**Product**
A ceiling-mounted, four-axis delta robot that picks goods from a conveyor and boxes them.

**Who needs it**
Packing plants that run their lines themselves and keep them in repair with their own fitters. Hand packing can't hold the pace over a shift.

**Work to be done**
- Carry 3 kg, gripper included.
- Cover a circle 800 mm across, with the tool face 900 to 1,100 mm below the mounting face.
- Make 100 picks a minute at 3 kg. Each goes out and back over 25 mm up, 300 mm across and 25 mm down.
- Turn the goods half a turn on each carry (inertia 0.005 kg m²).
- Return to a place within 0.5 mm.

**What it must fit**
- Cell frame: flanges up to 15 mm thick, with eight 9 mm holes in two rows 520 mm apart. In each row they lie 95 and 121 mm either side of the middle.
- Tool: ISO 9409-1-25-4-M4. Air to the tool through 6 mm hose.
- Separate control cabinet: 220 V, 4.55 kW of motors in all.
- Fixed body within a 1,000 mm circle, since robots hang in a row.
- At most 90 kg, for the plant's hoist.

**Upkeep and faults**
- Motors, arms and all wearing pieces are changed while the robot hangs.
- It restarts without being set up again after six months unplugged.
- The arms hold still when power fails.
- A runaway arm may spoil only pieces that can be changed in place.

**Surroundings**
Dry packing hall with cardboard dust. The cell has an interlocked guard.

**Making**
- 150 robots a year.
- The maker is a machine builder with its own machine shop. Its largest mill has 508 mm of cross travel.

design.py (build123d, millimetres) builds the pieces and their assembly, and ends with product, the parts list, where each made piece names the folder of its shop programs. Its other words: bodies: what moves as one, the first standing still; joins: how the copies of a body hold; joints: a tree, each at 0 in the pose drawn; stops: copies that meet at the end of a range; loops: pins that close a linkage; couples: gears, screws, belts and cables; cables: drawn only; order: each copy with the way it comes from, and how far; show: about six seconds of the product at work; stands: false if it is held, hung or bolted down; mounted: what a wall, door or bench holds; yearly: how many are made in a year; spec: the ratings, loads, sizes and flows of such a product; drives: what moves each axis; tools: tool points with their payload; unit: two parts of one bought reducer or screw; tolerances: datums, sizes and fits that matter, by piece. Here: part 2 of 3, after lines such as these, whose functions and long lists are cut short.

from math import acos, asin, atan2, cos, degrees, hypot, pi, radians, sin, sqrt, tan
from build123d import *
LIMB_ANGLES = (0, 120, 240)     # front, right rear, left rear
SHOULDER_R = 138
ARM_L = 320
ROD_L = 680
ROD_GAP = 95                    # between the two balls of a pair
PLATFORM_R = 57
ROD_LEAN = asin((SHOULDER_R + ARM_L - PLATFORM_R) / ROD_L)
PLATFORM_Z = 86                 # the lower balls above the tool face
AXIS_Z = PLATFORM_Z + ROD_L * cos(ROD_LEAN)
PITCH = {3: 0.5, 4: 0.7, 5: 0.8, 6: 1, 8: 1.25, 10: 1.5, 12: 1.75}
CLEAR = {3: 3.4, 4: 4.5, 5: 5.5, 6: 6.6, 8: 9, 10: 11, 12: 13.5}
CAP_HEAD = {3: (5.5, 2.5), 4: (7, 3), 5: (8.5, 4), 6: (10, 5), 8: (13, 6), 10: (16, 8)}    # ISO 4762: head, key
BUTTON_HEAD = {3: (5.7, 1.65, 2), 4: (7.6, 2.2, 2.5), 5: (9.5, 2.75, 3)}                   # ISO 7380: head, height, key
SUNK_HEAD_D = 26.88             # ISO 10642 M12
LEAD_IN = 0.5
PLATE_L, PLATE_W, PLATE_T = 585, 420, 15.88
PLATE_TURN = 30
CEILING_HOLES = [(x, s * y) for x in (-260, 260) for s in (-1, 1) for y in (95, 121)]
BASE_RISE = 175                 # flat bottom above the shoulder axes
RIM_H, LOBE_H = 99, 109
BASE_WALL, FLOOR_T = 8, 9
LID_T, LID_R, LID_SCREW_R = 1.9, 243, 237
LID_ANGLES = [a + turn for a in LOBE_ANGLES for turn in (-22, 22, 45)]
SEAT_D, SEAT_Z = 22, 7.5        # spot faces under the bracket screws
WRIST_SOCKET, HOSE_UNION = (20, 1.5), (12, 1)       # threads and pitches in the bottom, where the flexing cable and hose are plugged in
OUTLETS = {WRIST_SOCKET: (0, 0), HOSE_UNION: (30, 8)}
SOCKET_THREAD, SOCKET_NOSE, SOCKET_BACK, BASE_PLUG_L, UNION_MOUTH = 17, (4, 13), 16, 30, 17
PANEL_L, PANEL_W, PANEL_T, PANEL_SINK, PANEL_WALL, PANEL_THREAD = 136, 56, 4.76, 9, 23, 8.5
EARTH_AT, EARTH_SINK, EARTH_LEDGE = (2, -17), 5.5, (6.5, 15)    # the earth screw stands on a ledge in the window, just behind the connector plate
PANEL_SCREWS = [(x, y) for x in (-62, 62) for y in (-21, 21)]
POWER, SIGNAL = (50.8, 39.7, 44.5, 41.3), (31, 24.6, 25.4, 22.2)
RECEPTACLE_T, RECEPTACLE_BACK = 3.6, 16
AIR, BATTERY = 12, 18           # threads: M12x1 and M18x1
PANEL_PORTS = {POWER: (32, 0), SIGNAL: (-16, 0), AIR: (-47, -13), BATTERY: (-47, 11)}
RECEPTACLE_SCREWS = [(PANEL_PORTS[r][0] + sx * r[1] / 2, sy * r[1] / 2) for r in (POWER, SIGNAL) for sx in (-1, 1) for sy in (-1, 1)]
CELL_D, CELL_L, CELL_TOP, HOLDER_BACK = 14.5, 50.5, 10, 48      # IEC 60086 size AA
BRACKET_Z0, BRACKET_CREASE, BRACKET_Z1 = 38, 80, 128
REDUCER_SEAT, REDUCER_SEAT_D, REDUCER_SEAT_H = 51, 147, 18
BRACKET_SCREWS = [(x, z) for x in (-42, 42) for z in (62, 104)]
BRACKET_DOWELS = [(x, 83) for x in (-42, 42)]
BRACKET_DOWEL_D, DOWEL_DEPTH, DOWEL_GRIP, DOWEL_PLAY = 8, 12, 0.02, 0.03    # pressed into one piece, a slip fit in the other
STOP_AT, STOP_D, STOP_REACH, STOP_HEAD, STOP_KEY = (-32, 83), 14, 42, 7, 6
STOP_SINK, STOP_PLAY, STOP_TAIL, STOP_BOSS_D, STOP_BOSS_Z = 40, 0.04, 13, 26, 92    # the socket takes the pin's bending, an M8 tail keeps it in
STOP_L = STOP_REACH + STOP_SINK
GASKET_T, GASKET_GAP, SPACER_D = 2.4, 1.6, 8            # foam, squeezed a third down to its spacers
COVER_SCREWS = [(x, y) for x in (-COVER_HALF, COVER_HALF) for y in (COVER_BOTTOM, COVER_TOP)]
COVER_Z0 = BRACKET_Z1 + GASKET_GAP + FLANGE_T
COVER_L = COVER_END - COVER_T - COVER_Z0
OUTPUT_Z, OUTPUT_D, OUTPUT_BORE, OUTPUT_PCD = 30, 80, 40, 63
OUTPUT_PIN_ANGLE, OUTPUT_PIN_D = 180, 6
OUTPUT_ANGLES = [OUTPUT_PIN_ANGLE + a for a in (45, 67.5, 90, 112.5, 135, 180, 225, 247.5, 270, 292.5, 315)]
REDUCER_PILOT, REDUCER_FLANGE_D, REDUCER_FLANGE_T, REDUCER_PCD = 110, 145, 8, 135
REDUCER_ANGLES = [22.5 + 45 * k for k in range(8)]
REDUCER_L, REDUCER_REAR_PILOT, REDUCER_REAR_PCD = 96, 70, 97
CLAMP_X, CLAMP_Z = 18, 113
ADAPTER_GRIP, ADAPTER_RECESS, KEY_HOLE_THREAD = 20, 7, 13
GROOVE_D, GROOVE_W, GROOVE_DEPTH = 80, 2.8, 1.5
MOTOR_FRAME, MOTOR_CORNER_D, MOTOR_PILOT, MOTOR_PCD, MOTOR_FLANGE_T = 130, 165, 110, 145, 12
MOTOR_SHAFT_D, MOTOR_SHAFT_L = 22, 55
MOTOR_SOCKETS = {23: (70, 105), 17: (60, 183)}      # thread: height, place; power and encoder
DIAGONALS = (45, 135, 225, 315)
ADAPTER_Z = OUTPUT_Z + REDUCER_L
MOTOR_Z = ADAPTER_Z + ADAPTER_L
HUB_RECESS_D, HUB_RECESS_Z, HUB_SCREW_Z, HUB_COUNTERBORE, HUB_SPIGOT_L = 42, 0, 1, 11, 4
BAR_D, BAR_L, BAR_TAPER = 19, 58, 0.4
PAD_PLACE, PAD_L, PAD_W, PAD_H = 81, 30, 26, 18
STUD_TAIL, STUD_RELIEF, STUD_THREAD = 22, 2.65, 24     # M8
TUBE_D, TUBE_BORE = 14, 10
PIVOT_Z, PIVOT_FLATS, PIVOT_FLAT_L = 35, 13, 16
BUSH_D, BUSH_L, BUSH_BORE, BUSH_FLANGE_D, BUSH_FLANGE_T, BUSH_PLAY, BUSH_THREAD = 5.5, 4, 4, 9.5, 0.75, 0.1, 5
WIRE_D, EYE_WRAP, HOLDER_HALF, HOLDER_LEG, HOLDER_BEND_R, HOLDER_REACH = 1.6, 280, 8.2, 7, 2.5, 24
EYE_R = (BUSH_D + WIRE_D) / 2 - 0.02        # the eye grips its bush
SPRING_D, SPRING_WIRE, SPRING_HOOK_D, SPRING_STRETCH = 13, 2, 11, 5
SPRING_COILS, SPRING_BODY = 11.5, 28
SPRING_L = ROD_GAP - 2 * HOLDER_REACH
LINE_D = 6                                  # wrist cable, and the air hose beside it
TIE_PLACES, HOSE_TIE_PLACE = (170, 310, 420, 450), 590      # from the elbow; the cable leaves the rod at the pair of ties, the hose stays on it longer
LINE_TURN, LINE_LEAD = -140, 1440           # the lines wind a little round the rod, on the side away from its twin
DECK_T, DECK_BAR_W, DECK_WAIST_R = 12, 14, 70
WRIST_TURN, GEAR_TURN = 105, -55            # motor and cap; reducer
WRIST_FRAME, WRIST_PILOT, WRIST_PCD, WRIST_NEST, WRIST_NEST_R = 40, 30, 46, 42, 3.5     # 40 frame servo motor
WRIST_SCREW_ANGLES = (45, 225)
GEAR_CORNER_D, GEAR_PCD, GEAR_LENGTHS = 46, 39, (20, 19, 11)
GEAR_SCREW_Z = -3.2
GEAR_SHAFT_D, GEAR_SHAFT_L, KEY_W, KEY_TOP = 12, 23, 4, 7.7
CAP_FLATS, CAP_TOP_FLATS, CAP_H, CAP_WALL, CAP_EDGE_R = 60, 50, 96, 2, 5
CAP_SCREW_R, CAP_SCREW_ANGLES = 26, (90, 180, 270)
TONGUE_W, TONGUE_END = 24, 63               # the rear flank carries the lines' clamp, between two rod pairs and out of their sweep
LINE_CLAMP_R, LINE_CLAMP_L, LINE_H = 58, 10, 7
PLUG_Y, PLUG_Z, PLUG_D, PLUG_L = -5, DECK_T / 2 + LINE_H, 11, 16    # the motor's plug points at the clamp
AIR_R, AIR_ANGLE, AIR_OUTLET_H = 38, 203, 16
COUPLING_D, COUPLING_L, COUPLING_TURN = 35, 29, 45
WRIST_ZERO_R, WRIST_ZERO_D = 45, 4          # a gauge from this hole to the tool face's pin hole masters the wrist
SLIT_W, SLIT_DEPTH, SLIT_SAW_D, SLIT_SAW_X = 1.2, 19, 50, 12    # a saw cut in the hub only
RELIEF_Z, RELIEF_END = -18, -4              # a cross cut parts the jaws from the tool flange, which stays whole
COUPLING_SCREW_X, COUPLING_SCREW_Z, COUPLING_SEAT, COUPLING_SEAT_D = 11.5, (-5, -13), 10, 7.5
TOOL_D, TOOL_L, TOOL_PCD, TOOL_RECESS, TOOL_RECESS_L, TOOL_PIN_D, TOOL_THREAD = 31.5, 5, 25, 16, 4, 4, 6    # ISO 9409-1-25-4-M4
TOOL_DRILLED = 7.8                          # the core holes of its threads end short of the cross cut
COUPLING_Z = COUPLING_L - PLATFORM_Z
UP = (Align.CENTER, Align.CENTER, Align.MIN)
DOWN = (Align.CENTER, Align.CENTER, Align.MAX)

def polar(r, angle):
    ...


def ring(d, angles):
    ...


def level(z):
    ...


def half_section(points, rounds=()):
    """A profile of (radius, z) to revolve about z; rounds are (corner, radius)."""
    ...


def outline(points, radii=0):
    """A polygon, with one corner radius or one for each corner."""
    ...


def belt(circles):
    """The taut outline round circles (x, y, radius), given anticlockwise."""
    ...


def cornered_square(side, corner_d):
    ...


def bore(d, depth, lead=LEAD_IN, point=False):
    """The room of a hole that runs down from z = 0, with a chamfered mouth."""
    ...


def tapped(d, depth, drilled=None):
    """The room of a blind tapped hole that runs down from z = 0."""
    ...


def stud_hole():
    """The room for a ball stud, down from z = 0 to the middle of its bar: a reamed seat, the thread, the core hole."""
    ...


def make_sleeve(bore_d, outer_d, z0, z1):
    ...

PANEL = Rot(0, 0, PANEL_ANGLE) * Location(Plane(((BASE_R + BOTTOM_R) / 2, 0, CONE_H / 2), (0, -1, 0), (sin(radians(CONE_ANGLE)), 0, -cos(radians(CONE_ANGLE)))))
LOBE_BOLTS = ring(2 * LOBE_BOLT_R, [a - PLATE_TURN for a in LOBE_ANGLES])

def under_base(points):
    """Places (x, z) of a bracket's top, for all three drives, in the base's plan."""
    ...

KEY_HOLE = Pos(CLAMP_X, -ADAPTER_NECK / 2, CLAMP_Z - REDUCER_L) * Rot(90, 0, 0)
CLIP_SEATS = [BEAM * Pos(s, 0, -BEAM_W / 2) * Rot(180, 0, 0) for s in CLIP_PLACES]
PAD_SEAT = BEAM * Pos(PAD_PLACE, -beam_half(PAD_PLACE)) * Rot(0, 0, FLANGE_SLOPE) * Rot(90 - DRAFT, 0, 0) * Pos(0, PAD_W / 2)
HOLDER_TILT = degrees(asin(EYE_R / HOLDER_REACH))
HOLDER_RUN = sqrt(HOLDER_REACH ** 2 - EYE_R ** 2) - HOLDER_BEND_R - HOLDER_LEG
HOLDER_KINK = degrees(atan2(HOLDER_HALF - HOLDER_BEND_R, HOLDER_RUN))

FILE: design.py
def make_spring_holder():
    """A wire V with an eye at each end; the eyes turn about y, and the legs leave them along +x."""
    def point(x, y):
        return Vector(x, y, EYE_R)

    def eye(angle, y):
        return Vector(-EYE_R * sin(radians(angle)), y, EYE_R * cos(radians(angle)))

    r, (s, c) = HOLDER_BEND_R, polar(HOLDER_BEND_R, 90 - HOLDER_KINK)
    nose = HOLDER_LEG + HOLDER_RUN
    with BuildPart() as holder:
        with BuildLine() as path:
            ThreePointArc(point(nose + s, -c), point(nose + r, 0), point(nose + s, c))
            for side in (-1, 1):
                y = side * HOLDER_HALF
                ThreePointArc(eye(EYE_WRAP, y), eye(EYE_WRAP / 2, y), eye(0, y))
                Line(eye(0, y), point(HOLDER_LEG, y))
                kink = TangentArc(point(HOLDER_LEG, y), point(HOLDER_LEG + s, y - side * (r - c)), tangent=(1, 0, 0))
                Line(kink @ 1, point(nose + s, side * c))
        wire = path.wire()
        with BuildSketch(Plane(wire @ 0, z_dir=wire % 0)):
            Circle(WIRE_D / 2)
        sweep(path=wire)
    return holder.part


def make_rod_spring():
    """As fitted, stretched between the holders' noses at z = 0 and z = SPRING_L."""
    r, start = (SPRING_D - SPRING_WIRE) / 2, (SPRING_L - SPRING_BODY) / 2
    hook_r = (SPRING_HOOK_D - SPRING_WIRE) / 2
    centre = hook_r - (SPRING_WIRE + WIRE_D) / 2
    with BuildPart() as spring:
        with BuildLine() as path:
            coil = Helix(SPRING_BODY / SPRING_COILS, SPRING_BODY, r, center=(0, 0, start))
            for end, out, z in ((0, -1, centre), (1, 1, SPRING_L - centre)):
                hook = ThreePointArc(*[(0, -hook_r * cos(radians(a)), z + out * hook_r * sin(radians(a))) for a in (-20, 115, 250)])
                Spline(coil @ end, hook @ 0, tangents=((coil % end) * out, hook % 0))
        wire = path.wire()
        with BuildSketch(Plane(wire @ 0, z_dir=wire % 0)):
            Circle(SPRING_WIRE / 2)
        sweep(path=wire)
    return spring.part


# ================================================================ platform and wrist
def deck_outline():
    """Three bars for the studs, joined by hollow flanks; the rear one has a tongue for the lines' clamp."""
    half, out, back = BAR_L / 2, -PLATFORM_R - DECK_BAR_W / 2, -PLATFORM_R + DECK_BAR_W / 2
    with BuildSketch() as shape:
        with BuildLine():
            for a in LIMB_ANGLES:
                bar = [Vector(x, y).rotate(Axis.Z, a) for x, y in ((-half, back), (-half, out), (half, out), (half, back))]
                Polyline(*bar)
                if a == LIMB_ANGLES[1]:
                    side = TangentArc(bar[-1], (TONGUE_W / 2, TONGUE_END), tangent=bar[-1] - bar[-2])
                    Line(side @ 1, (-TONGUE_W / 2, TONGUE_END))
                    mirror(side, Plane.YZ)
                else:
                    RadiusArc(bar[-1], Vector(-half, back).rotate(Axis.Z, a + 120), DECK_WAIST_R)
        make_face()
    return shape.sketch


STUD_SEATS = [Rot(0, 0, a) * Pos(s * BAR_L / 2, -PLATFORM_R) * Rot(0, s * 90, 0) for a in LIMB_ANGLES for s in (-1, 1)]
GEAR_SCREWS = ring(GEAR_PCD, [GEAR_TURN + a for a in DIAGONALS])
WRIST_SCREWS = ring(WRIST_PCD, [WRIST_TURN + a for a in WRIST_SCREW_ANGLES])
CAP_SCREWS = ring(2 * CAP_SCREW_R, [WRIST_TURN + a for a in CAP_SCREW_ANGLES])
CLIP_GAP = 12.4
LINE_CLAMP, AIR_PORT = Pos(0, LINE_CLAMP_R, DECK_T / 2) * Rot(0, 0, 90), Pos(*polar(AIR_R, AIR_ANGLE), DECK_T / 2)
WRIST_ZERO = polar(WRIST_ZERO_R, COUPLING_TURN)


def nest_outline():
    """The nest for the motor's flange."""
    with BuildSketch() as shape:
        RectangleRounded(WRIST_NEST, WRIST_NEST, WRIST_NEST_R, rotation=WRIST_TURN)
    return shape.sketch


def make_platform():
    with BuildPart() as platform:
        extrude(deck_outline(), amount=DECK_T / 2, both=True)
        extrude(nest_outline(), amount=DECK_T, mode=Mode.SUBTRACT)
        add(bore(WRIST_PILOT, DECK_T), mode=Mode.SUBTRACT)
        with Locations(*GEAR_SCREWS):
            CounterBoreHole(CLEAR[3] / 2, 6 / 2, -GEAR_SCREW_Z)
        with Locations(*WRIST_SCREWS):
            Hole(4 / 2)
        with Locations(*CAP_SCREWS):
            Hole(CLEAR[3] / 2)
        with Locations(AIR_PORT):
            Hole(5 / 2)
        with Locations(LINE_CLAMP):
            Hole(4 / 2)
        with Locations((*WRIST_ZERO, DECK_T / 2)):
            add(bore(WRIST_ZERO_D, DECK_T), mode=Mode.SUBTRACT)
        with Locations(*STUD_SEATS):
            add(stud_hole(), mode=Mode.SUBTRACT)
    return platform.part


def cap_section(z, inset=0):
    flats = CAP_FLATS + (CAP_TOP_FLATS - CAP_FLATS) * z / CAP_H - 2 * inset
    return level(z) * outline(ring(flats / cos(pi / 8), [22.5 + 45 * k for k in range(8)]), 8 - inset)


def make_wrist_cap():
    with BuildPart() as cap:
        loft([cap_section(0), cap_section(CAP_H)], ruled=True)
        fillet(cap.edges().group_by(Axis.Z)[-1], CAP_EDGE_R)
        with BuildPart(mode=Mode.PRIVATE) as room:
            loft([cap_section(0, CAP_WALL), cap_section(CAP_H - CAP_WALL, CAP_WALL)], ruled=True)
            fillet(room.edges().group_by(Axis.Z)[-1], CAP_EDGE_R - CAP_WALL)
            with PolarLocations(CAP_SCREW_R + 2, 3, CAP_SCREW_ANGLES[0], 270):      # bosses for the inserts
                Box(12, 9, 10, align=UP, mode=Mode.SUBTRACT)
        add(room.part, mode=Mode.SUBTRACT)
        with Locations(*ring(2 * CAP_SCREW_R, CAP_SCREW_ANGLES)):
            Cylinder(4 / 2, 8, align=UP, mode=Mode.SUBTRACT)
        with BuildSketch(Plane.YZ):                                 # notch over the motor's plug
            with Locations((PLUG_Y, 0)):
                SlotCenterToCenter(2 * LINE_H, PLUG_D + 1, rotation=90)
        extrude(amount=CAP_FLATS, mode=Mode.SUBTRACT)
    return cap.part


COUPLING_PROFILE = [(GEAR_SHAFT_D / 2, -LEAD_IN), (GEAR_SHAFT_D / 2 + LEAD_IN, 0), (COUPLING_D / 2 - LEAD_IN, 0), (COUPLING_D / 2, -LEAD_IN),
                    (COUPLING_D / 2, TOOL_L - COUPLING_L), (TOOL_D / 2, TOOL_L - COUPLING_L), (TOOL_D / 2, LEAD_IN - COUPLING_L), (TOOL_D / 2 - LEAD_IN, -COUPLING_L),
                    (TOOL_RECESS / 2 + LEAD_IN, -COUPLING_L), (TOOL_RECESS / 2, LEAD_IN - COUPLING_L), (TOOL_RECESS / 2, TOOL_RECESS_L - COUPLING_L),
                    (GEAR_SHAFT_D / 2, TOOL_RECESS_L - COUPLING_L)]


def seat_outline():
    """The seat of both clamp screws' heads, in x and z."""
    with BuildSketch() as shape:
        with Locations((COUPLING_SCREW_X, sum(COUPLING_SCREW_Z) / 2)):
            SlotCenterToCenter(COUPLING_SCREW_Z[0] - COUPLING_SCREW_Z[1], COUPLING_SEAT_D, rotation=90)
    return shape.sketch


def make_tool_coupling():
    """A hub, slit on +x and keyed on -x, on a whole flange; two screws from -y draw the hub shut on the reducer's shaft."""
    with BuildPart() as coupling:
        revolve(half_section(COUPLING_PROFILE), Axis.Z)
        Box(KEY_TOP, KEY_W, COUPLING_L, align=(Align.MAX, Align.CENTER, Align.MAX), mode=Mode.SUBTRACT)
        with BuildSketch(Plane.XZ):
            with Locations((SLIT_SAW_X + COUPLING_D / 2, SLIT_SAW_D / 2 - SLIT_DEPTH)):
                SlotCenterToCenter(COUPLING_D, SLIT_SAW_D)
        extrude(amount=SLIT_W / 2, both=True, mode=Mode.SUBTRACT)
        with Locations((RELIEF_END, 0, RELIEF_Z)):
            Box(COUPLING_D, 2 * COUPLING_D, SLIT_W, align=(Align.MIN, Align.CENTER, Align.MAX), mode=Mode.SUBTRACT)
        with Locations(*[Pos(COUPLING_SCREW_X, 0, z) * Rot(90, 0, 0) for z in COUPLING_SCREW_Z]):
            Cylinder(4 / 2, COUPLING_D, align=DOWN, mode=Mode.SUBTRACT)
            Cylinder(CLEAR[4] / 2, COUPLING_D, align=UP, mode=Mode.SUBTRACT)
        extrude(Plane.XZ.offset(COUPLING_SEAT) * seat_outline(), amount=COUPLING_D, mode=Mode.SUBTRACT)
        with Locations(*[Pos(x, y, -COUPLING_L) * Rot(180, 0, 0) for x, y in ring(TOOL_PCD, DIAGONALS)]):
            add(tapped(4, TOOL_THREAD, TOOL_DRILLED), mode=Mode.SUBTRACT)
        with Locations(Pos(0, TOOL_PCD / 2, -COUPLING_L) * Rot(180, 0, 0)):
            add(bore(TOOL_PIN_D, TOOL_THREAD + 1, lead=0.3, point=True), mode=Mode.SUBTRACT)
    return coupling.part


# ================================================================ bought: shoulder reducer (z from its output face)
def make_reducer_housing():
    nose, seat, rear = REDUCER_PILOT / 2 - 0.015, REDUCER_SEAT - OUTPUT_Z, REDUCER_REAR_PILOT / 2 - 0.015
    with BuildPart() as housing:
        revolve(half_section([(50, 8), (nose - 1, 8), (nose, 9), (nose, seat), (REDUCER_FLANGE_D / 2, seat), (REDUCER_FLANGE_D / 2, seat + REDUCER_FLANGE_T),
                              (56, seat + REDUCER_FLANGE_T), (56, REDUCER_L), (rear, REDUCER_L), (rear, REDUCER_L + 2.5), (rear - LEAD_IN, REDUCER_L + 3), (27.5, REDUCER_L + 3),
                              (27.5, 85), (24, 85), (24, 81), (43, 81), (43, 46), (45, 46), (45, 32), (42.5, 32), (42.5, 26), (45, 26), (45, 14), (50, 14)]), Axis.Z)
        with Locations(*ring(REDUCER_PCD, REDUCER_ANGLES)):
            Hole(CLEAR[5] / 2)
        with Locations(*[(x, y, REDUCER_L) for x, y in ring(REDUCER_REAR_PCD, DIAGONALS)]):
            Cylinder(6 / 2, 13, align=DOWN, mode=Mode.SUBTRACT)
    return housing.part


def make_reducer_output():
    with BuildPart() as output:
        revolve(half_section([(0, 8), (OUTPUT_BORE / 2, 8), (OUTPUT_BORE / 2, LEAD_IN), (OUTPUT_BORE / 2 + LEAD_IN, 0), (OUTPUT_D / 2, 0), (OUTPUT_D / 2, 15), (37.5, 15), (37.5, 16),
                              (35, 16), (35, 42), (37.5, 42), (37.5, 47), (14, 47), (14, 20), (0, 20)]), Axis.Z)
        with Locations(*ring(52, LIMB_ANGLES)):
            with Locations((0, 0, 47)):
                Cylinder(5, 25, align=UP)
            with Locations((0, 0, 48), (0, 0, 61)):
                Cylinder(16.5, 11, align=UP)
        with Locations(*ring(OUTPUT_PCD, OUTPUT_ANGLES)):
            Cylinder(6 / 2, 13, align=UP, mode=Mode.SUBTRACT)
        with Locations(polar(OUTPUT_PCD / 2, OUTPUT_PIN_ANGLE)):
            Cylinder((OUTPUT_PIN_D + DOWEL_PLAY) / 2, 8, align=UP, mode=Mode.SUBTRACT)
    return output.part


def make_reducer_input():
    """Sun shaft, with a slit collar that clamps the motor's shaft."""
    shaft = MOTOR_SHAFT_D / 2
    with BuildPart() as sun:
        revolve(half_section([(0, 48), (9, 48), (9, 74), (15, 74), (15, 98), (17, 98), (17, CLAMP_Z - 9), (26, CLAMP_Z - 9), (26, CLAMP_Z + 9),
                              (shaft + LEAD_IN, CLAMP_Z + 9), (shaft, CLAMP_Z + 8.5), (shaft, 77), (0, 77)]), Axis.Z)
        with Locations((0, 0, CLAMP_Z)):
            Box(30, 2, 26, align=(Align.MIN, Align.CENTER, Align.CENTER), mode=Mode.SUBTRACT)
        with Locations(Pos(CLAMP_X, 0, CLAMP_Z) * Rot(90, 0, 0)):
            Cylinder(6 / 2, 30, align=DOWN, mode=Mode.SUBTRACT)
            Cylinder(CLEAR[6] / 2, 8, align=UP, mode=Mode.SUBTRACT)
            with Locations((0, 0, 8)):
                Cylinder(11 / 2, 30, align=UP, mode=Mode.SUBTRACT)
    return sun.part


def make_inner_ring(bore_d, outer_d, width):
    return make_sleeve(bore_d, bore_d + 0.32 * (outer_d - bore_d), 0, width)


def make_outer_ring(bore_d, outer_d, width):
    race = (bore_d + 0.32 * (outer_d - bore_d)) / 2 + 0.05
    lip = (outer_d - 0.32 * (outer_d - bore_d)) / 2
    with BuildPart() as outer:
        revolve(half_section([(lip, 0), (outer_d / 2, 0), (outer_d / 2, width), (lip, width), (lip, width - 0.3), (race, width - 0.3), (race, 0.3), (lip, 0.3)]), Axis.Z)
    return outer.part


def make_output_seal():
    """Radial shaft seal 80 x 100 x 6, drawn free: its lip and its rim are squeezed as it goes in."""
    with BuildPart() as seal:
        revolve(half_section([(50, 8), (50.2, 9), (50.2, 14), (47.5, 14), (47.5, 10), (43, 10), (42.5, 13.5), (OUTPUT_D / 2 - 0.6, 12.5), (41, 8)]), Axis.Z)
    return seal.part


# ================================================================ bought: shoulder motor (z from its mounting face)
def make_motor_frame():
    pilot = MOTOR_PILOT / 2 - 0.015
    height, place = MOTOR_SOCKETS[23]
    with BuildPart() as frame:
        extrude(cornered_square(MOTOR_FRAME, MOTOR_CORNER_D), amount=MOTOR_FLANGE_T)
        with BuildSketch(level(MOTOR_FLANGE_T)):
            RegularPolygon(64, 8, major_radius=False, rotation=22.5)
        extrude(amount=170 - MOTOR_FLANGE_T)
        revolve(half_section([(0, 0), (pilot, 0), (pilot, -5), (pilot - 1, -6), (0, -6)]), Axis.Z)
        with Locations(Pos(0, 60, place) * Rot(-90, 0, 0)):
            Box(34, 34, height - 60, align=UP)
            Cylinder(23 / 2, height - 60 + 12, align=UP)
        revolve(half_section([(0, -6), (18, -6), (18, -3), (26, -3), (26, 14), (59, 14), (59, 118), (20, 118), (20, 130), (17.5, 130), (17.5, 133),
                              (56, 133), (56, 166), (9, 166), (9, 170), (0, 170)]), Axis.Z, mode=Mode.SUBTRACT)
        with Locations(*ring(MOTOR_PCD, DIAGONALS)):
            Hole(CLEAR[8] / 2)
    return frame.part


def make_encoder_cover():
    height, place = MOTOR_SOCKETS[17]
    with BuildPart() as cover:
        revolve(half_section([(52, 170), (55, 170), (55, 196), (0, 196), (0, 193.5), (52, 193.5)], [(2, 4), (5, 1)]), Axis.Z)
        with Locations(Pos(0, 53, place) * Rot(-90, 0, 0)):
            Box(22, 22, height - 53, align=UP)
            Cylinder(17 / 2, height - 53 + 12, align=UP)
    return cover.part


def make_motor_stator():
    with BuildPart() as stator:
        revolve(half_section([(34, 34), (36, 34), (36, 18), (54, 18), (54, 34), (59, 34), (59, 98), (54, 98), (54, 114), (36, 114), (36, 98), (34, 98)],
                             [(2, 6), (3, 6), (8, 6), (9, 6)]), Axis.Z)
    return stator.part


def make_motor_rotor():
    shaft = MOTOR_SHAFT_D / 2
    with BuildPart() as rotor:
        revolve(half_section([(0, -MOTOR_SHAFT_L), (shaft - 1, -MOTOR_SHAFT_L), (shaft, 1 - MOTOR_SHAFT_L), (shaft, -3), (12.5, -3), (12.5, 12), (15, 12), (15, 34), (33.4, 34),
                              (33.4, 98), (15, 98), (15, 116), (11, 116), (11, 118), (8.5, 118), (8.5, 150), (4.5, 150), (4.5, 184), (0, 184)]), Axis.Z)
    return rotor.part


def make_motor_brake():
    """Coil body, armature and pressure plate round the friction disc."""
    with BuildPart() as brake:
        revolve(half_section([(16, 166), (50, 166), (50, 135), (25, 135), (25, 138.8), (42, 138.8), (42, 143.2), (16, 143.2)]), Axis.Z)
    return brake.part


def make_encoder(outer_d, z0, length):
    """A housing with the room for the code disc; the board closes its back."""
    with BuildPart() as encoder:
        revolve(half_section([(0.15 * outer_d, z0), (outer_d / 2, z0), (outer_d / 2, z0 + length), (outer_d / 2 - 2, z0 + length), (outer_d / 2 - 2, z0 + 3), (0.15 * outer_d, z0 + 3)]), Axis.Z)
    return encoder.part


def make_encoder_board(d, z0):
    with BuildPart() as board:
        with Locations((0, 0, z0)):
            Cylinder(d / 2, 1.6, align=UP)
        with Locations((0, 0, z0 + 1.6)):
            Box(d / 5, d / 5, 1.2, align=UP)
            with Locations((0, d / 3, 0)):
                Box(d / 3, d / 9, 3, align=UP)
    return board.part


def make_motor_plug(thread):
    """Right-angle keyed plug with a coupling nut; its cable leaves to +x."""
    with BuildPart() as plug:
        revolve(half_section([(0, 0), (thread / 2 + 3, 0), (thread / 2 + 3, 16), (thread / 2, 16), (thread / 2, 42), (0, 42)], [(4, 4)]), Axis.Z)
        with Locations(Pos(0, 0, 28) * Rot(0, 90, 0)):
            Cylinder(thread / 2 - 1.5, 42, align=UP)
        Cylinder(thread / 2, 12, align=UP, mode=Mode.SUBTRACT)
    return plug.part


# ================================================================ bought: wrist motor and reducer (z from the plane of the balls)
GEAR_Z = [-DECK_T / 2 - sum(GEAR_LENGTHS[:k]) for k in range(4)]
WRIST_CLAMP = (7, -12)
# The planet carrier runs between a 6002 in the nose and a 6804 behind the planets; a 6701 carries the sun
WRIST_BEARING, CARRIER_BEARING, SUN_BEARING = (15, 32, 9), (20, 32, 7), (12, 18, 4)
WRIST_BEARING_Z, CARRIER_BEARING_Z, SUN_BEARING_Z = -54, -31, -23
CARRIER_TOP = CARRIER_BEARING_Z + CARRIER_BEARING[2]


def make_wrist_motor_frame():
    with BuildPart() as frame:
        with BuildSketch():
            RectangleRounded(WRIST_FRAME, WRIST_FRAME, 3)
        extrude(amount=5)
        with BuildSketch(level(5)):
            add(cornered_square(WRIST_FRAME, 49))
            with Locations(*ring(WRIST_PCD, DIAGONALS)):
                Circle(4.2, mode=Mode.SUBTRACT)
        extrude(amount=53)
        revolve(half_section([(0, -2.5), (WRIST_PILOT / 2 - 0.5, -2.5), (WRIST_PILOT / 2 - 0.015, -2), (WRIST_PILOT / 2 - 0.015, 0), (18.5, 0), (18.5, 80), (0, 80)], [(5, 2)]), Axis.Z)
        revolve(half_section([(0, -2.5), (6, -2.5), (6, 0), (9.5, 0), (9.5, 8), (17, 8), (17, 50), (9.5, 50), (9.5, 56), (6, 56), (6, 58), (17, 58), (17, 78), (0, 78)]), Axis.Z, mode=Mode.SUBTRACT)
        with Locations(Pos(WRIST_FRAME / 2, PLUG_Y, PLUG_Z) * Rot(0, 90, 0)):
            Cylinder(8 / 2, 6, align=UP)
        with Locations(*ring(WRIST_PCD, WRIST_SCREW_ANGLES)):
            Hole(CLEAR[4] / 2)
    return frame.part


def make_wrist_motor_rotor():
    with BuildPart() as rotor:
        revolve(half_section([(0, -25), (3.5, -25), (4, -24.5), (4, 6), (5, 6), (5, 15), (8.7, 15), (8.7, 43), (5, 43), (5, 50), (4, 50), (4, 57), (3, 57), (3, 68), (0, 68)]), Axis.Z)
    return rotor.part


def make_wrist_plug():
    with BuildPart() as plug:
        revolve(half_section([(4, 0), (PLUG_D / 2, 0), (PLUG_D / 2, PLUG_L - 4), (4, PLUG_L), (0, PLUG_L), (0, 6), (4, 6)]), Axis.Z)
    return plug.part


def make_wrist_reducer_flange():
    x, z = WRIST_CLAMP
    with BuildPart() as flange:
        extrude(level(GEAR_Z[1]) * cornered_square(WRIST_FRAME, GEAR_CORNER_D), amount=GEAR_LENGTHS[0])
        revolve(half_section([(0, GEAR_Z[0]), (WRIST_PILOT / 2 - 0.015, GEAR_Z[0]), (WRIST_PILOT / 2 - 0.015, GEAR_Z[0] + 2), (WRIST_PILOT / 2 - 0.5, GEAR_Z[0] + 2.5), (0, GEAR_Z[0] + 2.5)]), Axis.Z)
        revolve(half_section([(0, 0), (12.5, 0), (12.5, SUN_BEARING_Z + 4), (9, SUN_BEARING_Z + 4), (9, SUN_BEARING_Z), (14.2, SUN_BEARING_Z), (14.2, CARRIER_TOP),
                              (18, CARRIER_TOP), (18, GEAR_Z[1]), (0, GEAR_Z[1])]), Axis.Z, mode=Mode.SUBTRACT)
        with Locations(*[(px, py, GEAR_Z[0]) for px, py in ring(GEAR_PCD, DIAGONALS)]):
            Cylinder(3 / 2, 8, align=DOWN, mode=Mode.SUBTRACT)
        with Locations(Pos(-x, 0, z) * Rot(-90, 0, 0)):     # way for the key to the clamp
            Cylinder(3, WRIST_FRAME, align=UP, mode=Mode.SUBTRACT)
    return flange.part


def make_wrist_reducer_ring():
    with BuildPart() as gear:
        extrude(level(GEAR_Z[2]) * cornered_square(WRIST_FRAME, GEAR_CORNER_D), amount=GEAR_LENGTHS[1])
        with Locations((0, 0, CARRIER_TOP)):
            Cylinder(18, CARRIER_TOP - GEAR_Z[1], align=DOWN)
        Hole(CARRIER_BEARING[1] / 2)
        with Locations((0, 0, CARRIER_BEARING_Z)):
            Cylinder(16.5, GEAR_LENGTHS[1], align=DOWN, mode=Mode.SUBTRACT)
    return gear.part


def make_wrist_reducer_nose():
    with BuildPart() as nose:
        extrude(level(GEAR_Z[2]) * cornered_square(WRIST_FRAME, GEAR_CORNER_D), amount=-4)
        revolve(half_section([(0, GEAR_Z[2]), (19.5, GEAR_Z[2]), (19.5, GEAR_Z[3] + 3), (17.5, GEAR_Z[3]), (0, GEAR_Z[3])]), Axis.Z)
        with Locations((0, 0, WRIST_BEARING_Z)):
            Cylinder(WRIST_BEARING[1] / 2, WRIST_BEARING[2], align=UP, mode=Mode.SUBTRACT)
        Hole(13.5)      # the lip under the outer ring carries the hanging load
    return nose.part


def make_wrist_reducer_input():
    x, z = WRIST_CLAMP
    with BuildPart() as sun:
        revolve(half_section([(0, -41), (1.8, -41), (1.8, -27), (6, -27), (6, z - 5), (11, z - 5), (11, z + 5), (4.3, z + 5), (4, z + 4.7), (4, -25.5), (0, -25.5)]), Axis.Z)
        with Locations((0, 0, z)):
            Box(12, 1, 14, align=(Align.MAX, Align.CENTER, Align.CENTER), mode=Mode.SUBTRACT)
        with Locations(Pos(-x, 0, z) * Rot(-90, 0, 0)):
            Cylinder(3 / 2, 12, align=DOWN, mode=Mode.SUBTRACT)
            Cylinder(CLEAR[3] / 2, 3, align=UP, mode=Mode.SUBTRACT)
            with Locations((0, 0, 3)):
                Cylinder(5.7 / 2, 12, align=UP, mode=Mode.SUBTRACT)
    return sun.part


def make_wrist_reducer_output():
    shaft, end = GEAR_SHAFT_D / 2 - 0.005, COUPLING_Z - GEAR_SHAFT_L
    with BuildPart() as output:
        revolve(half_section([(0, end), (shaft - LEAD_IN, end), (shaft, end + LEAD_IN), (shaft, COUPLING_Z), (7.5, COUPLING_Z), (7.5, GEAR_Z[2]), (10, GEAR_Z[2]), (10, -44.5),
                              (15, -44.5), (15, -41.5), (0, -41.5)]), Axis.Z)
        with Locations(*[(x, y, -41.5) for x, y in ring(18.2, LIMB_ANGLES)]):
            Cylinder(2, 7, align=UP)
            with Locations((0, 0, 0.5)):
                Cylinder(7, 6, align=UP)
        revolve(half_section([(6.8, -34.5), (15, -34.5), (15, -31.5), (11.7, -31.5), (11.7, CARRIER_BEARING_Z), (10, CARRIER_BEARING_Z), (10, CARRIER_TOP), (6.8, CARRIER_TOP)]), Axis.Z)
        with BuildSketch(Plane.YZ):
            with Locations((0, COUPLING_Z - GEAR_SHAFT_L / 2)):
                SlotOverall(14, KEY_W - 0.02, rotation=90)
        extrude(amount=0.2 - KEY_TOP)
    return output.part


# ================================================================ bought: fasteners and fittings
def shank(d, length):
    tip = min(0.12 * d, 0.6)
    return [(0, -length), (d / 2 - tip, -length), (d / 2, tip - length)]


def key_socket(top, key):
    with BuildSketch(level(top)) as socket:
        RegularPolygon(key / 2, 6, major_radius=False)
    return socket.sketch


def make_cap_screw(d, length):
    head, key = CAP_HEAD[d]
    with BuildPart() as screw:
        revolve(half_section([*shank(d, length), (d / 2, 0), (head / 2, 0), (head / 2, 0.9 * d), (head / 2 - 0.09 * d, d), (0, d)]), Axis.Z)
        extrude(key_socket(d, key), amount=-0.55 * d, mode=Mode.SUBTRACT)
    return screw.part

def make_button_screw(d, length):
    head, height, key = BUTTON_HEAD[d]
    with BuildPart() as screw:
        with BuildSketch(Plane.XZ):
            with BuildLine():
                Polyline((0.2 * head, height), (0, height), *shank(d, length), (d / 2, 0), (head / 2, 0), (head / 2, 0.15 * height))
                RadiusArc((head / 2, 0.15 * height), (0.2 * head, height), -0.6 * head)
            make_face()
        revolve(axis=Axis.Z)
        extrude(key_socket(height, key), amount=-0.6 * height, mode=Mode.SUBTRACT)
    return screw.part


def make_key_hole_plug():
    with BuildPart() as plug:
        revolve(half_section([*shank(10, 10), (10 / 2, 0), (0, 0)]), Axis.Z)
        extrude(key_socket(0, 5), amount=-4, mode=Mode.SUBTRACT)
    return plug.part


def make_lobe_screw():
    with BuildPart() as screw:
        revolve(half_section([*shank(12, 45), (6, 6 - SUNK_HEAD_D / 2), (SUNK_HEAD_D / 2, 0), (0, 0)]), Axis.Z)
        extrude(key_socket(0, 8), amount=-4.6, mode=Mode.SUBTRACT)
    return screw.part


def make_nut(d, flats, height):
    edge = min(0.8, height / 6)
    with BuildPart() as nut:
        extrude(key_socket(0, flats), amount=height)
        revolve(half_section([(d / 2, 0), (flats / 2, 0), (0.58 * flats, edge), (0.58 * flats, height - edge), (flats / 2, height), (d / 2, height)]), Axis.Z, mode=Mode.INTERSECT)
    return nut.part


def make_ceiling_bolt():
    with BuildPart() as bolt:
        add(make_nut(4, 13, 5.3))
        revolve(half_section([*shank(8, 45), (4, 5.3), (0, 5.3)]), Axis.Z)
    return bolt.part


def make_dowel(d, length):
    with BuildPart() as dowel:
        Cylinder(d / 2, length, align=UP)
        chamfer(dowel.edges().filter_by(GeomType.CIRCLE), d / 10)
    return dowel.part


def make_o_ring():
    with BuildPart() as seal:
        Torus(GROOVE_D / 2, 1)
    return seal.part


def make_stop_pad():
    with BuildPart() as pad:
        with BuildSketch():
            RectangleRounded(PAD_L, PAD_W, 2)
        extrude(amount=PAD_H)
    return pad.part


def make_wrist_socket():
    """Keyed bulkhead receptacle; its thread points to -z, and its crimped contacts snap in from that side."""
    r, (start, end) = WRIST_SOCKET[0] / 2, SOCKET_NOSE
    with BuildPart() as socket:
        extrude(key_socket(0, 24), amount=start - LEAD_IN)
        revolve(half_section([(0, -SOCKET_BACK), (r - 2, -SOCKET_BACK), (r - 2, -FLOOR_T), (r, 1 - FLOOR_T), (r, 0), (SOCKET_THREAD / 2, 0), (SOCKET_THREAD / 2, end - LEAD_IN),
                              (SOCKET_THREAD / 2 - LEAD_IN, end), (0, end)]), Axis.Z)
    return socket.part


def make_base_plug():
    """Straight keyed plug with a coupling nut and a cable grip, as it sits on the wrist socket."""
    r, (start, end) = SOCKET_THREAD / 2, SOCKET_NOSE
    with BuildPart() as plug:
        revolve(half_section([(r, start), (r + 3, start), (r + 3.5, start + LEAD_IN), (r + 3.5, end + 5), (r + 1.5, end + 5), (r + 1.5, BASE_PLUG_L - 3), (r - 2, BASE_PLUG_L), (0, BASE_PLUG_L),
                              (0, end), (r, end)]), Axis.Z)
    return plug.part


def make_panel_connector(flange, pitch, front, back):
    """Keyed receptacle with a square flange; the panel's face is at z = 0."""
    r = front / 2
    with BuildPart() as connector:
        with BuildSketch():
            RectangleRounded(flange, flange, 3)
            with GridLocations(pitch, pitch, 2, 2):
                Circle(CLEAR[3] / 2, mode=Mode.SUBTRACT)
        extrude(amount=RECEPTACLE_T)
        revolve(half_section([(0, -RECEPTACLE_BACK), (back / 2, -RECEPTACLE_BACK), (back / 2, 0), (r, 0), (r, 22), (r - 1, 23), (r - 2.5, 23), (r - 2.5, 10), (0, 10)]), Axis.Z)
        with Locations((0, r - 2.5, 10)):
            Box(2, 3, 12, align=UP)
        with Locations((0, 0, 10)):
            with HexLocations(front / 13, 3, 3):
                Cylinder(0.8, 8, align=UP)
    return connector.part


def make_battery_holder():
    """A tube for one cell, with two solder tags; the panel's face is at z = 0."""
    r, room, floor = BATTERY / 2, CELL_D / 2 + 0.25, CELL_TOP - CELL_L
    with BuildPart() as holder:
        revolve(half_section([(0, 2 - HOLDER_BACK), (r - 0.6, 2 - HOLDER_BACK), (r - 0.6, -6), (r, -6), (r, 0), (11, 0), (11, 2), (r, 2), (r, 8), (room, 8), (room, floor - 3),
                              (3, floor - 3), (3, floor), (0, floor)]), Axis.Z)
        with Locations((-4, 0, -HOLDER_BACK), (4, 0, -HOLDER_BACK)):
            Box(0.8, 3, 2, align=UP)
    return holder.part


def make_battery_cap():
    with BuildPart() as cap:
        revolve(half_section([(BATTERY / 2, 2), (11, 2), (11, CELL_TOP + 3), (0, CELL_TOP + 3), (0, CELL_TOP), (BATTERY / 2, CELL_TOP)], [(2, 1.5)]), Axis.Z)
        with Locations((0, 0, CELL_TOP + 3)):
            Box(12, 2, 1.5, align=DOWN, mode=Mode.SUBTRACT)
    return cap.part


def make_backup_battery():
    with BuildPart() as cell:
        revolve(half_section([(0, 0), (CELL_D / 2, 0), (CELL_D / 2, CELL_L - 1.5), (2.5, CELL_L - 1.5), (2.5, CELL_L), (0, CELL_L)]), Axis.Z)
    return cell.part


def make_bulkhead_union():
    """Push-in bulkhead union for 6 mm hose; its thread points to -z."""
    with BuildPart() as fitting:
        extrude(key_socket(0, AIR + 2), amount=4)
        revolve(half_section([(0, -RECEPTACLE_BACK), (AIR / 2, -RECEPTACLE_BACK), (AIR / 2, 0), (5, 0), (5, 14), (4, 14), (4, 15.5), (5.5, 15.5), (5.5, UNION_MOUTH), (0, UNION_MOUTH)]), Axis.Z)
        Hole(LINE_D / 2)
    return fitting.part


def make_air_outlet():
    """Straight push-in fitting M5 for 6 mm hose, with a key socket in its bore; its thread points to -z."""
    top, r = AIR_OUTLET_H, LINE_D / 2
    with BuildPart() as fitting:
        revolve(half_section([(0, -4), (5 / 2, -4), (5 / 2, 0), (5, 0), (5, top - 2.5), (4, top - 2.5), (4, top - 1), (5, top - 1), (5, top), (r, top), (r, 3), (0, 3)]), Axis.Z)
        extrude(key_socket(3, 2.5), amount=-top, mode=Mode.SUBTRACT)
    return fitting.part


def make_toothed_washer():
    with BuildPart() as washer:     # DIN 6797 A 5.3
        with BuildSketch():
            Circle(3.9)
            with PolarLocations(4, 8):
                Rectangle(1.8, 1.6)
            Circle(5.3 / 2, mode=Mode.SUBTRACT)
        extrude(amount=0.6)
    return washer.part


def make_earth_lug():
    with BuildPart() as lug:
        extrude(belt([(0, 0, 5), (14, 0, 2.5)]), amount=1)
        with Locations(Pos(10, 0, 2.5) * Rot(0, 90, 0)):
            Cylinder(2.4, 9, align=UP)
        Hole(5.3 / 2)
    return lug.part


def make_twin_clip():
    """The lines snap in from the side; the mouths are drawn shut."""
    with BuildPart() as clip:
        with BuildSketch(Plane.YZ):
            add(outline([(-10.5, 0), (10.5, 0), (10.5, LINE_D + 2), (-10.5, LINE_D + 2)], [2.5, 2.5, 3, 3]))
            with Locations((-CLIP_GAP / 2, LINE_D / 2 + 0.5), (CLIP_GAP / 2, LINE_D / 2 + 0.5)):
                Circle(LINE_D / 2 + 0.05, mode=Mode.SUBTRACT)
        extrude(amount=5, both=True)
        Hole(CLEAR[4] / 2)
    return clip.part


def make_line_clamp_half():
    """Two of these grip the wrist cable and the hose. The ribs in its grooves, which bite into their jackets, aren't drawn."""
    with BuildPart() as half:
        with BuildSketch():
            RectangleRounded(LINE_CLAMP_L, 22, 1)
            Circle(CLEAR[4] / 2, mode=Mode.SUBTRACT)
        extrude(amount=LINE_H)
        with Locations((0, -CLIP_GAP / 2, LINE_H), (0, CLIP_GAP / 2, LINE_H)):
            Cylinder(LINE_D / 2, LINE_CLAMP_L, rotation=(0, 90, 0), mode=Mode.SUBTRACT)
    return half.part


TIE_LINES, HOSE_TIE_LINE = [(9.6, 3.1), (9.6, -3.1)], (10.1, 0)     # cable and hose; the hose alone


def make_cable_tie(lines):
    with BuildPart() as tie:
        with BuildSketch():
            add(belt([(0, 0, TUBE_D / 2 + 0.8), *[(x, y, LINE_D / 2 + 0.9) for x, y in sorted(lines)]]))
            with Locations((lines[0][0] + LINE_D / 2 + 2, 0)):
                Rectangle(3, 4)
            add(belt([(0, 0, TUBE_D / 2), *[(x, y, LINE_D / 2 + 0.1) for x, y in sorted(lines)]]), mode=Mode.SUBTRACT)
        extrude(amount=1.25, both=True)
    return tie.part


# ================================================================ places
FLIP = Rot(180, 0, 0)
BASE = Pos(0, 0, AXIS_Z + BASE_RISE)
PLATE = BASE * Pos(0, 0, LOBE_H) * Rot(0, 0, PLATE_TURN)
PANEL_SEAT = BASE * PANEL * Pos(0, 0, -PANEL_SINK)
PANEL_FACE = PANEL_SEAT * Pos(0, 0, PANEL_T)
PORTS = {port: PANEL_FACE * Pos(*place) for port, place in PANEL_PORTS.items()}
EARTH = PANEL_SEAT * Pos(*EARTH_AT, -EARTH_SINK) * Rot(0, 0, 180)
UNDER = {outlet: BASE * Pos(*place) * FLIP for outlet, place in OUTLETS.items()}
LIMBS = [Pos(0, 0, AXIS_Z) * Rot(0, 0, a) for a in LIMB_ANGLES]
DRIVES = [limb * Pos(0, -SHOULDER_R, 0) * Location(Plane.YZ) for limb in LIMBS]
REDUCERS = [d * Pos(0, 0, OUTPUT_Z) for d in DRIVES]
MOTORS = [d * Pos(0, 0, MOTOR_Z) for d in DRIVES]
PLUG_TURNS = {23: 90, 17: 62}
PLUGS = {t: [m * Pos(0, h, z) * Rot(-90, 0, 0) * Rot(0, 0, PLUG_TURNS[t]) for m in MOTORS] for t, (h, z) in MOTOR_SOCKETS.items()}
PADS = [d * PAD_SEAT for d in DRIVES]
CLIPS = [DRIVES[2] * seat for seat in CLIP_SEATS]
DECK = Pos(0, 0, PLATFORM_Z)
WRIST = DECK * Rot(0, 0, WRIST_TURN)
GEAR = DECK * Rot(0, 0, GEAR_TURN)
TOOL = DECK * Rot(0, 0, COUPLING_TURN)
COUPLING = TOOL * Pos(0, 0, COUPLING_Z)
WRIST_PLUG = WRIST * Pos(WRIST_FRAME / 2, PLUG_Y, PLUG_Z) * Rot(0, 90, 0)
ROD_WAY = Vector(0, sin(ROD_LEAN), -cos(ROD_LEAN))
# Twelve rod ends: for each limb the left rod, then the right; for each rod the elbow, then the platform
ENDS = [limb * Location(Plane(Vector(s * ROD_GAP / 2, -SHOULDER_R - ARM_L, 0) + ROD_WAY * ROD_L * low, (-s, 0, 0), ROD_WAY * (1 - 2 * low)))
        for limb in LIMBS for s in (-1, 1) for low in (0, 1)]
PIVOTS = [end * Pos(0, 0, PIVOT_Z) for end in ENDS]
BUSHES = [p * Rot(s * 90, 0, 0) * Pos(0, 0, PIVOT_FLATS / 2) for p in PIVOTS for s in (-1, 1)]
SPRING_ENDS = [(4 * i + low, 4 * i + 2 + low) for i in range(3) for low in (0, 1)]
*TIES, HOSE_TIE = [ENDS[8] * Pos(0, 0, s) * Rot(0, 0, LINE_TURN - 360 * (s - TIE_PLACES[0]) / LINE_LEAD) for s in (*TIE_PLACES, HOSE_TIE_PLACE)]
OUTPUT_BEARING, INPUT_BEARING, FRONT_BEARING, REAR_BEARING = (70, 90, 10), (30, 55, 13), (25, 52, 15), (17, 40, 12)
WRIST_MOTOR_BEARING = (8, 19, 6)


if __name__ == "__main__":
    piece = {name[5:]: make() for name, make in list(globals().items()) if name.startswith("make_") and make.__module__ == __name__ and not make.__code__.co_argcount}
    cap = {size: make_cap_screw(*size) for size in ((3, 8), (3, 16), (4, 10), (4, 20), (5, 20), (6, 20), (6, 30), (6, 40), (8, 25), (10, 30))}
    button = {size: make_button_screw(*size) for size in ((3, 8), (4, 8), (4, 12), (4, 16), (4, 20), (5, 10), (5, 16))}
    inner, outer = ({size: make(*size) for size in (OUTPUT_BEARING, INPUT_BEARING, FRONT_BEARING, REAR_BEARING, WRIST_BEARING, CARRIER_BEARING, SUN_BEARING, WRIST_MOTOR_BEARING)}
                    for make in (make_inner_ring, make_outer_ring))
    nut, washer, big_washer = make_nut(8, 13, 6.8), make_sleeve(8.4, 16, 0, 1.6), make_sleeve(10.5, 20, 0, 2)
    bracket_dowel, arm_dowel, insert = make_dowel(BRACKET_DOWEL_D, 20), make_dowel(OUTPUT_PIN_D, 16), make_sleeve(3, 4, -6, 0)
    brake_disc, encoder, code_disc, encoder_board = make_sleeve(17, 80, 139, 143), make_encoder(52, 170, 18), make_sleeve(9, 42, 180, 183), make_encoder_board(52, 188)
    power_plug, encoder_plug, spacer, cable_tie = make_motor_plug(23), make_motor_plug(17), make_sleeve(5.3, SPACER_D, 0, GASKET_GAP), make_cable_tie(TIE_LINES)
    assembly = Compound(children=[
        BASE * piece["base"],  # Base-1
        PLATE * piece["ceiling_plate"],  # Ceiling plate-1
        *[PLATE * Pos(x, y, PLATE_T) * piece["lobe_screw"] for x, y in LOBE_BOLTS],  # Lobe screw
        *[PLATE * Pos(x, y, PLATE_T) * piece["ceiling_bolt"] for x, y in CEILING_HOLES],  # Ceiling bolt
        *[PLATE * Pos(x, y, -1.6) * washer for x, y in CEILING_HOLES],  # Ceiling washer
        *[PLATE * Pos(x, y, -1.6) * FLIP * nut for x, y in CEILING_HOLES],  # Ceiling nut
        BASE * Pos(0, 0, RIM_H) * piece["base_lid"],  # Base lid-1
        *[BASE * Pos(x, y, RIM_H + LID_T) * button[4, 8] for x, y in ring(2 * LID_SCREW_R, LID_ANGLES)],  # Lid screw
        PANEL_SEAT * piece["connector_plate"],  # Connector plate-1
        *[PANEL_FACE * Pos(x, y) * button[4, 12] for x, y in PANEL_SCREWS],  # Connector plate screw
        PORTS[POWER] * make_panel_connector(*POWER),  # Power connector-1
        PORTS[SIGNAL] * make_panel_connector(*SIGNAL),  # Signal connector-1
        *[PANEL_FACE * Pos(x, y, RECEPTACLE_T) * button[3, 8] for x, y in RECEPTACLE_SCREWS],  # Connector screw
        PORTS[AIR] * piece["bulkhead_union"],  # Air inlet-1
        PORTS[AIR] * Pos(0, 0, -PANEL_T) * FLIP * make_nut(AIR, 15, 4),  # Air inlet nut-1
        PORTS[BATTERY] * piece["battery_holder"],  # Battery holder-1
        PORTS[BATTERY] * Pos(0, 0, CELL_TOP - CELL_L) * piece["backup_battery"],  # Backup battery-1
        PORTS[BATTERY] * piece["battery_cap"],  # Battery cap-1
        UNDER[WRIST_SOCKET] * piece["wrist_socket"],  # Wrist socket-1
        UNDER[WRIST_SOCKET] * piece["base_plug"],  # Base plug-1
        UNDER[HOSE_UNION] * piece["bulkhead_union"],  # Hose union-1
        EARTH * piece["earth_lug"],  # Earth lug-1
        EARTH * Pos(0, 0, 1) * piece["toothed_washer"],  # Earth lock washer-1
        EARTH * Pos(0, 0, 1.6) * button[5, 10],  # Earth screw-1
        *[d * piece["drive_bracket"] for d in DRIVES],  # Drive bracket
        *[BASE * Pos(x, y, -DOWEL_DEPTH) * bracket_dowel for x, y in under_base(BRACKET_DOWELS)],  # Bracket dowel
        *[BASE * Pos(x, y, SEAT_Z) * big_washer for x, y in under_base(BRACKET_SCREWS)],  # Bracket washer
        *[BASE * Pos(x, y, SEAT_Z + 2) * cap[10, 30] for x, y in under_base(BRACKET_SCREWS)],  # Bracket screw
        *[d * Pos(*STOP_AT, BRACKET_Z0 - STOP_REACH) * piece["stop_pin"] for d in DRIVES],  # Stop pin
        *[r * piece["reducer_housing"] for r in REDUCERS],  # Reducer housing
        *[r * piece["reducer_output"] for r in REDUCERS],  # Reducer output
        *[r * piece["reducer_input"] for r in REDUCERS],  # Reducer input
        *[r * piece["output_seal"] for r in REDUCERS],  # Output seal
        *[r * Pos(0, 0, z) * inner[OUTPUT_BEARING] for r in REDUCERS for z in (16, 32)],  # Output bearing inner ring
        *[r * Pos(0, 0, z) * outer[OUTPUT_BEARING] for r in REDUCERS for z in (16, 32)],  # Output bearing outer ring
        *[r * Pos(0, 0, 85) * inner[INPUT_BEARING] for r in REDUCERS],  # Input bearing inner ring
        *[r * Pos(0, 0, 85) * outer[INPUT_BEARING] for r in REDUCERS],  # Input bearing outer ring
        *[r * Pos(CLAMP_X, -8, CLAMP_Z) * Rot(90, 0, 0) * cap[6, 20] for r in REDUCERS],  # Input clamp screw
        *[d * Pos(x, y, REDUCER_SEAT + REDUCER_FLANGE_T) * cap[5, 20] for d in DRIVES for x, y in ring(REDUCER_PCD, REDUCER_ANGLES)],  # Reducer screw
        *[d * Pos(0, 0, ADAPTER_Z) * piece["motor_adapter"] for d in DRIVES],  # Motor adapter
        *[d * Pos(0, 0, ADAPTER_Z + GROOVE_DEPTH / 2) * piece["o_ring"] for d in DRIVES],  # Adapter O-ring
        *[d * Pos(x, y, ADAPTER_Z + ADAPTER_GRIP) * cap[6, 30] for d in DRIVES for x, y in ring(REDUCER_REAR_PCD, DIAGONALS)],  # Adapter screw
        *[d * Pos(0, 0, ADAPTER_Z) * KEY_HOLE * piece["key_hole_plug"] for d in DRIVES],  # Key hole plug
        *[m * piece["motor_frame"] for m in MOTORS],  # Motor frame
        *[m * piece["motor_stator"] for m in MOTORS],  # Motor stator
        *[m * piece["motor_rotor"] for m in MOTORS],  # Motor rotor
        *[m * Pos(0, 0, -3) * inner[FRONT_BEARING] for m in MOTORS],  # Front bearing inner ring
        *[m * Pos(0, 0, -3) * outer[FRONT_BEARING] for m in MOTORS],  # Front bearing outer ring
        *[m * Pos(0, 0, 118) * inner[REAR_BEARING] for m in MOTORS],  # Rear bearing inner ring
        *[m * Pos(0, 0, 118) * outer[REAR_BEARING] for m in MOTORS],  # Rear bearing outer ring
        *[m * piece["motor_brake"] for m in MOTORS],  # Motor brake
        *[m * brake_disc for m in MOTORS],  # Brake disc
        *[m * encoder for m in MOTORS],  # Encoder housing
        *[m * code_disc for m in MOTORS],  # Encoder disc
        *[m * encoder_board for m in MOTORS],  # Encoder board
        *[m * piece["encoder_cover"] for m in MOTORS],  # Encoder cover
        *[m * Pos(x, y, MOTOR_FLANGE_T) * cap[8, 25] for m in MOTORS for x, y in ring(MOTOR_PCD, DIAGONALS)],  # Motor screw
        *[p * power_plug for p in PLUGS[23]],  # Power plug
        *[p * encoder_plug for p in PLUGS[17]],  # Encoder plug
        *[d * Pos(0, 0, BRACKET_Z1) * piece["cover_gasket"] for d in DRIVES],  # Cover gasket
        *[d * Pos(x, y, BRACKET_Z1) * spacer for d in DRIVES for x, y in COVER_SCREWS],  # Cover spacer
        *[d * Pos(0, 0, BRACKET_Z1 + GASKET_GAP) * piece["cover_flange"] for d in DRIVES],  # Cover flange
        *[d * Pos(0, 0, COVER_Z0) * piece["cover_inner_half"] for d in DRIVES],  # Cover inner half
        *[d * Pos(0, 0, COVER_Z0) * piece["cover_outer_half"] for d in DRIVES],  # Cover outer half
        *[d * Pos(0, 0, COVER_Z0 + COVER_L) * piece["cover_end"] for d in DRIVES],  # Cover end
        *[d * Pos(x, y, COVER_Z0) * button[5, 16] for d in DRIVES for x, y in COVER_SCREWS],  # Cover screw
        *[d * piece["upper_arm"] for d in DRIVES],  # Upper arm
        *[d * Pos(*polar(OUTPUT_PCD / 2, OUTPUT_PIN_ANGLE), OUTPUT_Z - 10) * arm_dowel for d in DRIVES],  # Arm dowel
        *[d * Pos(x, y, HUB_SCREW_Z) * FLIP * cap[6, 40] for d in DRIVES for x, y in ring(OUTPUT_PCD, OUTPUT_ANGLES)],  # Arm screw
        *[p * piece["stop_pad"] for p in PADS],  # Stop pad
        *[c * piece["twin_clip"] for c in CLIPS],  # Twin clip
        *[c * Pos(0, 0, LINE_D + 2) * button[4, 16] for c in CLIPS],  # Clip screw
        *[e * Rot(0, 90, 0) * piece["ball_stud"] for e in ENDS],  # Ball stud
        *[e * piece["socket"] for e in ENDS],  # Socket
        *[e * Rot(0, 90, 0) * piece["liner"] for e in ENDS],  # Liner
        *[e * piece["forearm_tube"] for e in ENDS[::2]],  # Forearm tube
        *[b * Pos(0, 0, BUSH_PLAY) * piece["holder_bush"] for b in BUSHES],  # Holder bush
        *[b * piece["bush_screw"] for b in BUSHES],  # Bush screw
        *[p * Rot(0, HOLDER_TILT, 0) * piece["spring_holder"] for p in PIVOTS],  # Spring holder
        *[PIVOTS[left] * Pos(HOLDER_REACH, 0, 0) * Rot(0, 90, 0) * Rot(0, 0, 90) * piece["rod_spring"] for left, right in SPRING_ENDS],  # Rod spring
        *[t * cable_tie for t in TIES],  # Cable tie
        HOSE_TIE * make_cable_tie([HOSE_TIE_LINE]),  # Hose tie-1
        DECK * piece["platform"],  # Platform-1
        GEAR * piece["wrist_reducer_flange"],  # Wrist reducer flange-1
        GEAR * piece["wrist_reducer_ring"],  # Wrist reducer ring-1
        GEAR * piece["wrist_reducer_nose"],  # Wrist reducer nose-1
        GEAR * piece["wrist_reducer_input"],  # Wrist reducer input-1
        TOOL * piece["wrist_reducer_output"],  # Wrist reducer output-1
        DECK * Pos(0, 0, WRIST_BEARING_Z) * inner[WRIST_BEARING],  # Wrist bearing inner ring-1
        DECK * Pos(0, 0, WRIST_BEARING_Z) * outer[WRIST_BEARING],  # Wrist bearing outer ring-1
        DECK * Pos(0, 0, CARRIER_BEARING_Z) * inner[CARRIER_BEARING],  # Wrist carrier bearing inner ring-1
        DECK * Pos(0, 0, CARRIER_BEARING_Z) * outer[CARRIER_BEARING],  # Wrist carrier bearing outer ring-1
        DECK * Pos(0, 0, SUN_BEARING_Z) * inner[SUN_BEARING],  # Wrist sun bearing inner ring-1
        DECK * Pos(0, 0, SUN_BEARING_Z) * outer[SUN_BEARING],  # Wrist sun bearing outer ring-1
        GEAR * Pos(-WRIST_CLAMP[0], 3, WRIST_CLAMP[1]) * Rot(-90, 0, 0) * cap[3, 8],  # Wrist clamp screw-1
        *[DECK * Pos(x, y, GEAR_SCREW_Z) * cap[3, 8] for x, y in GEAR_SCREWS],  # Wrist reducer screw
        WRIST * piece["wrist_motor_frame"],  # Wrist motor frame-1
        WRIST * make_sleeve(18, 34, 12, 46),  # Wrist motor stator-1
        WRIST * piece["wrist_motor_rotor"],  # Wrist motor rotor-1
        *[DECK * Pos(0, 0, z) * inner[WRIST_MOTOR_BEARING] for z in (0, 50)],  # Wrist motor bearing inner ring
        *[DECK * Pos(0, 0, z) * outer[WRIST_MOTOR_BEARING] for z in (0, 50)],  # Wrist motor bearing outer ring
        WRIST * make_encoder(32, 58, 13),  # Wrist encoder housing-1
        WRIST * make_sleeve(6, 25, 65, 67),  # Wrist encoder disc-1
        WRIST * make_encoder_board(32, 71),  # Wrist encoder board-1
        *[DECK * Pos(x, y, 5) * cap[4, 10] for x, y in WRIST_SCREWS],  # Wrist motor screw
        WRIST_PLUG * piece["wrist_plug"],  # Wrist plug-1
        WRIST * Pos(0, 0, DECK_T / 2) * piece["wrist_cap"],  # Wrist cap-1
        *[DECK * Pos(x, y, DECK_T / 2) * FLIP * insert for x, y in CAP_SCREWS],  # Cap insert
        *[DECK * Pos(x, y, -DECK_T / 2) * FLIP * cap[3, 16] for x, y in CAP_SCREWS],  # Cap screw
        DECK * AIR_PORT * piece["air_outlet"],  # Air outlet-1
        *[DECK * LINE_CLAMP * place * piece["line_clamp_half"] for place in (Pos(), Pos(0, 0, 2 * LINE_H) * FLIP)],  # Line clamp half
        DECK * LINE_CLAMP * Pos(0, 0, 2 * LINE_H) * button[4, 20],  # Line clamp screw-1
        COUPLING * piece["tool_coupling"],  # Tool coupling-1
        *[COUPLING * Pos(COUPLING_SCREW_X, -COUPLING_SEAT, z) * Rot(90, 0, 0) * cap[4, 20] for z in COUPLING_SCREW_Z],  # Coupling screw
    ])


# ================================================================ product
def at(place, *point):
    return [round(v, 4) for v in (place * Pos(*point)).position]


def way(place, *direction):
    return [round(v, 6) for v in (place * Pos(*direction)).position - place.position]


def share(name, count=1, k=0):
    """The k-th run of count copies of a piece."""
    return [f"{name}-{k * count + n + 1}" for n in range(count)]


def thread(male, d, start, end, pitch=None):
    return {"male": male, "d": d, "pitch": pitch or PITCH[d], "from": list(start), "to": list(end)}


def put(copies, place, direction, travel):
    return {"put": copies, "from": way(place, *direction), "travel": travel}


def part_of_unit(unit, material, finish, grams, threads=()):
    return {"bought": unit, "material": material, "finish": finish, "grams": grams, **({"threads": list(threads)} if threads else {})}


def made(folder, material, finish, **more):
    return {"folder": folder, "material": material, "finish": finish, **more}


YELLOW = "#dcc118 paint"
REDUCER = "two-stage planetary reducer, size 110, flange output, ratio 31:1, 3 arcmin, with preloaded angular contact bearings"
MOTOR = "AC servo motor, 130 frame, 220 V 1.5 kW 3000 rpm, with 24 V brake 10 N m and 17-bit absolute multi-turn encoder"
WRIST_REDUCER = "planetary reducer, size 40, ratio 10:1, keyed 12 mm shaft, carrier between sealed 6002 and 6804 bearings"
WRIST_MOTOR = "AC servo motor, 40 frame, 220 V 50 W 3000 rpm, with 17-bit absolute multi-turn encoder"
BATTERY_HOLDER = "panel holder M18x1 with screw cap, for one AA cell"
# The three A356 castings are solution treated and aged to T6 before they are machined
STEEL, RACE, ALLOY, STAINLESS = "alloy steel 42CrMo4", "bearing steel 100Cr6", "aluminium 6061-T6", "stainless steel 303"

PIECES = {
    "Base": made("base", "aluminium A356", YELLOW),
    "Ceiling plate": made("ceiling_plate", ALLOY, "aluminium"),
    "Base lid": made("base_lid", "aluminium 5052-H32", "black paint"),
    "Connector plate": made("connector_plate", ALLOY, "aluminium"),
    "Drive bracket": made("drive_bracket", "aluminium A356", YELLOW),
    "Stop pin": made("stop_pin", STEEL, "nickel", threads=[thread(True, 8, (0, 0, STOP_L + STUD_RELIEF), (0, 0, STOP_L + STOP_TAIL))]),
    "Motor adapter": made("motor_adapter", ALLOY, "aluminium"),
    "Cover gasket": made("cover_gasket", "foam", "black rubber"),
    "Cover flange": made("cover_flange", "aluminium 5052-H32", YELLOW),
    "Cover inner half": made("cover_inner_half", "aluminium 5052-H32", YELLOW),
    "Cover outer half": made("cover_outer_half", "aluminium 5052-H32", YELLOW),
    "Cover end": made("cover_end", "aluminium 5052-H32", YELLOW),
    "Upper arm": made("upper_arm", "aluminium A356", YELLOW),
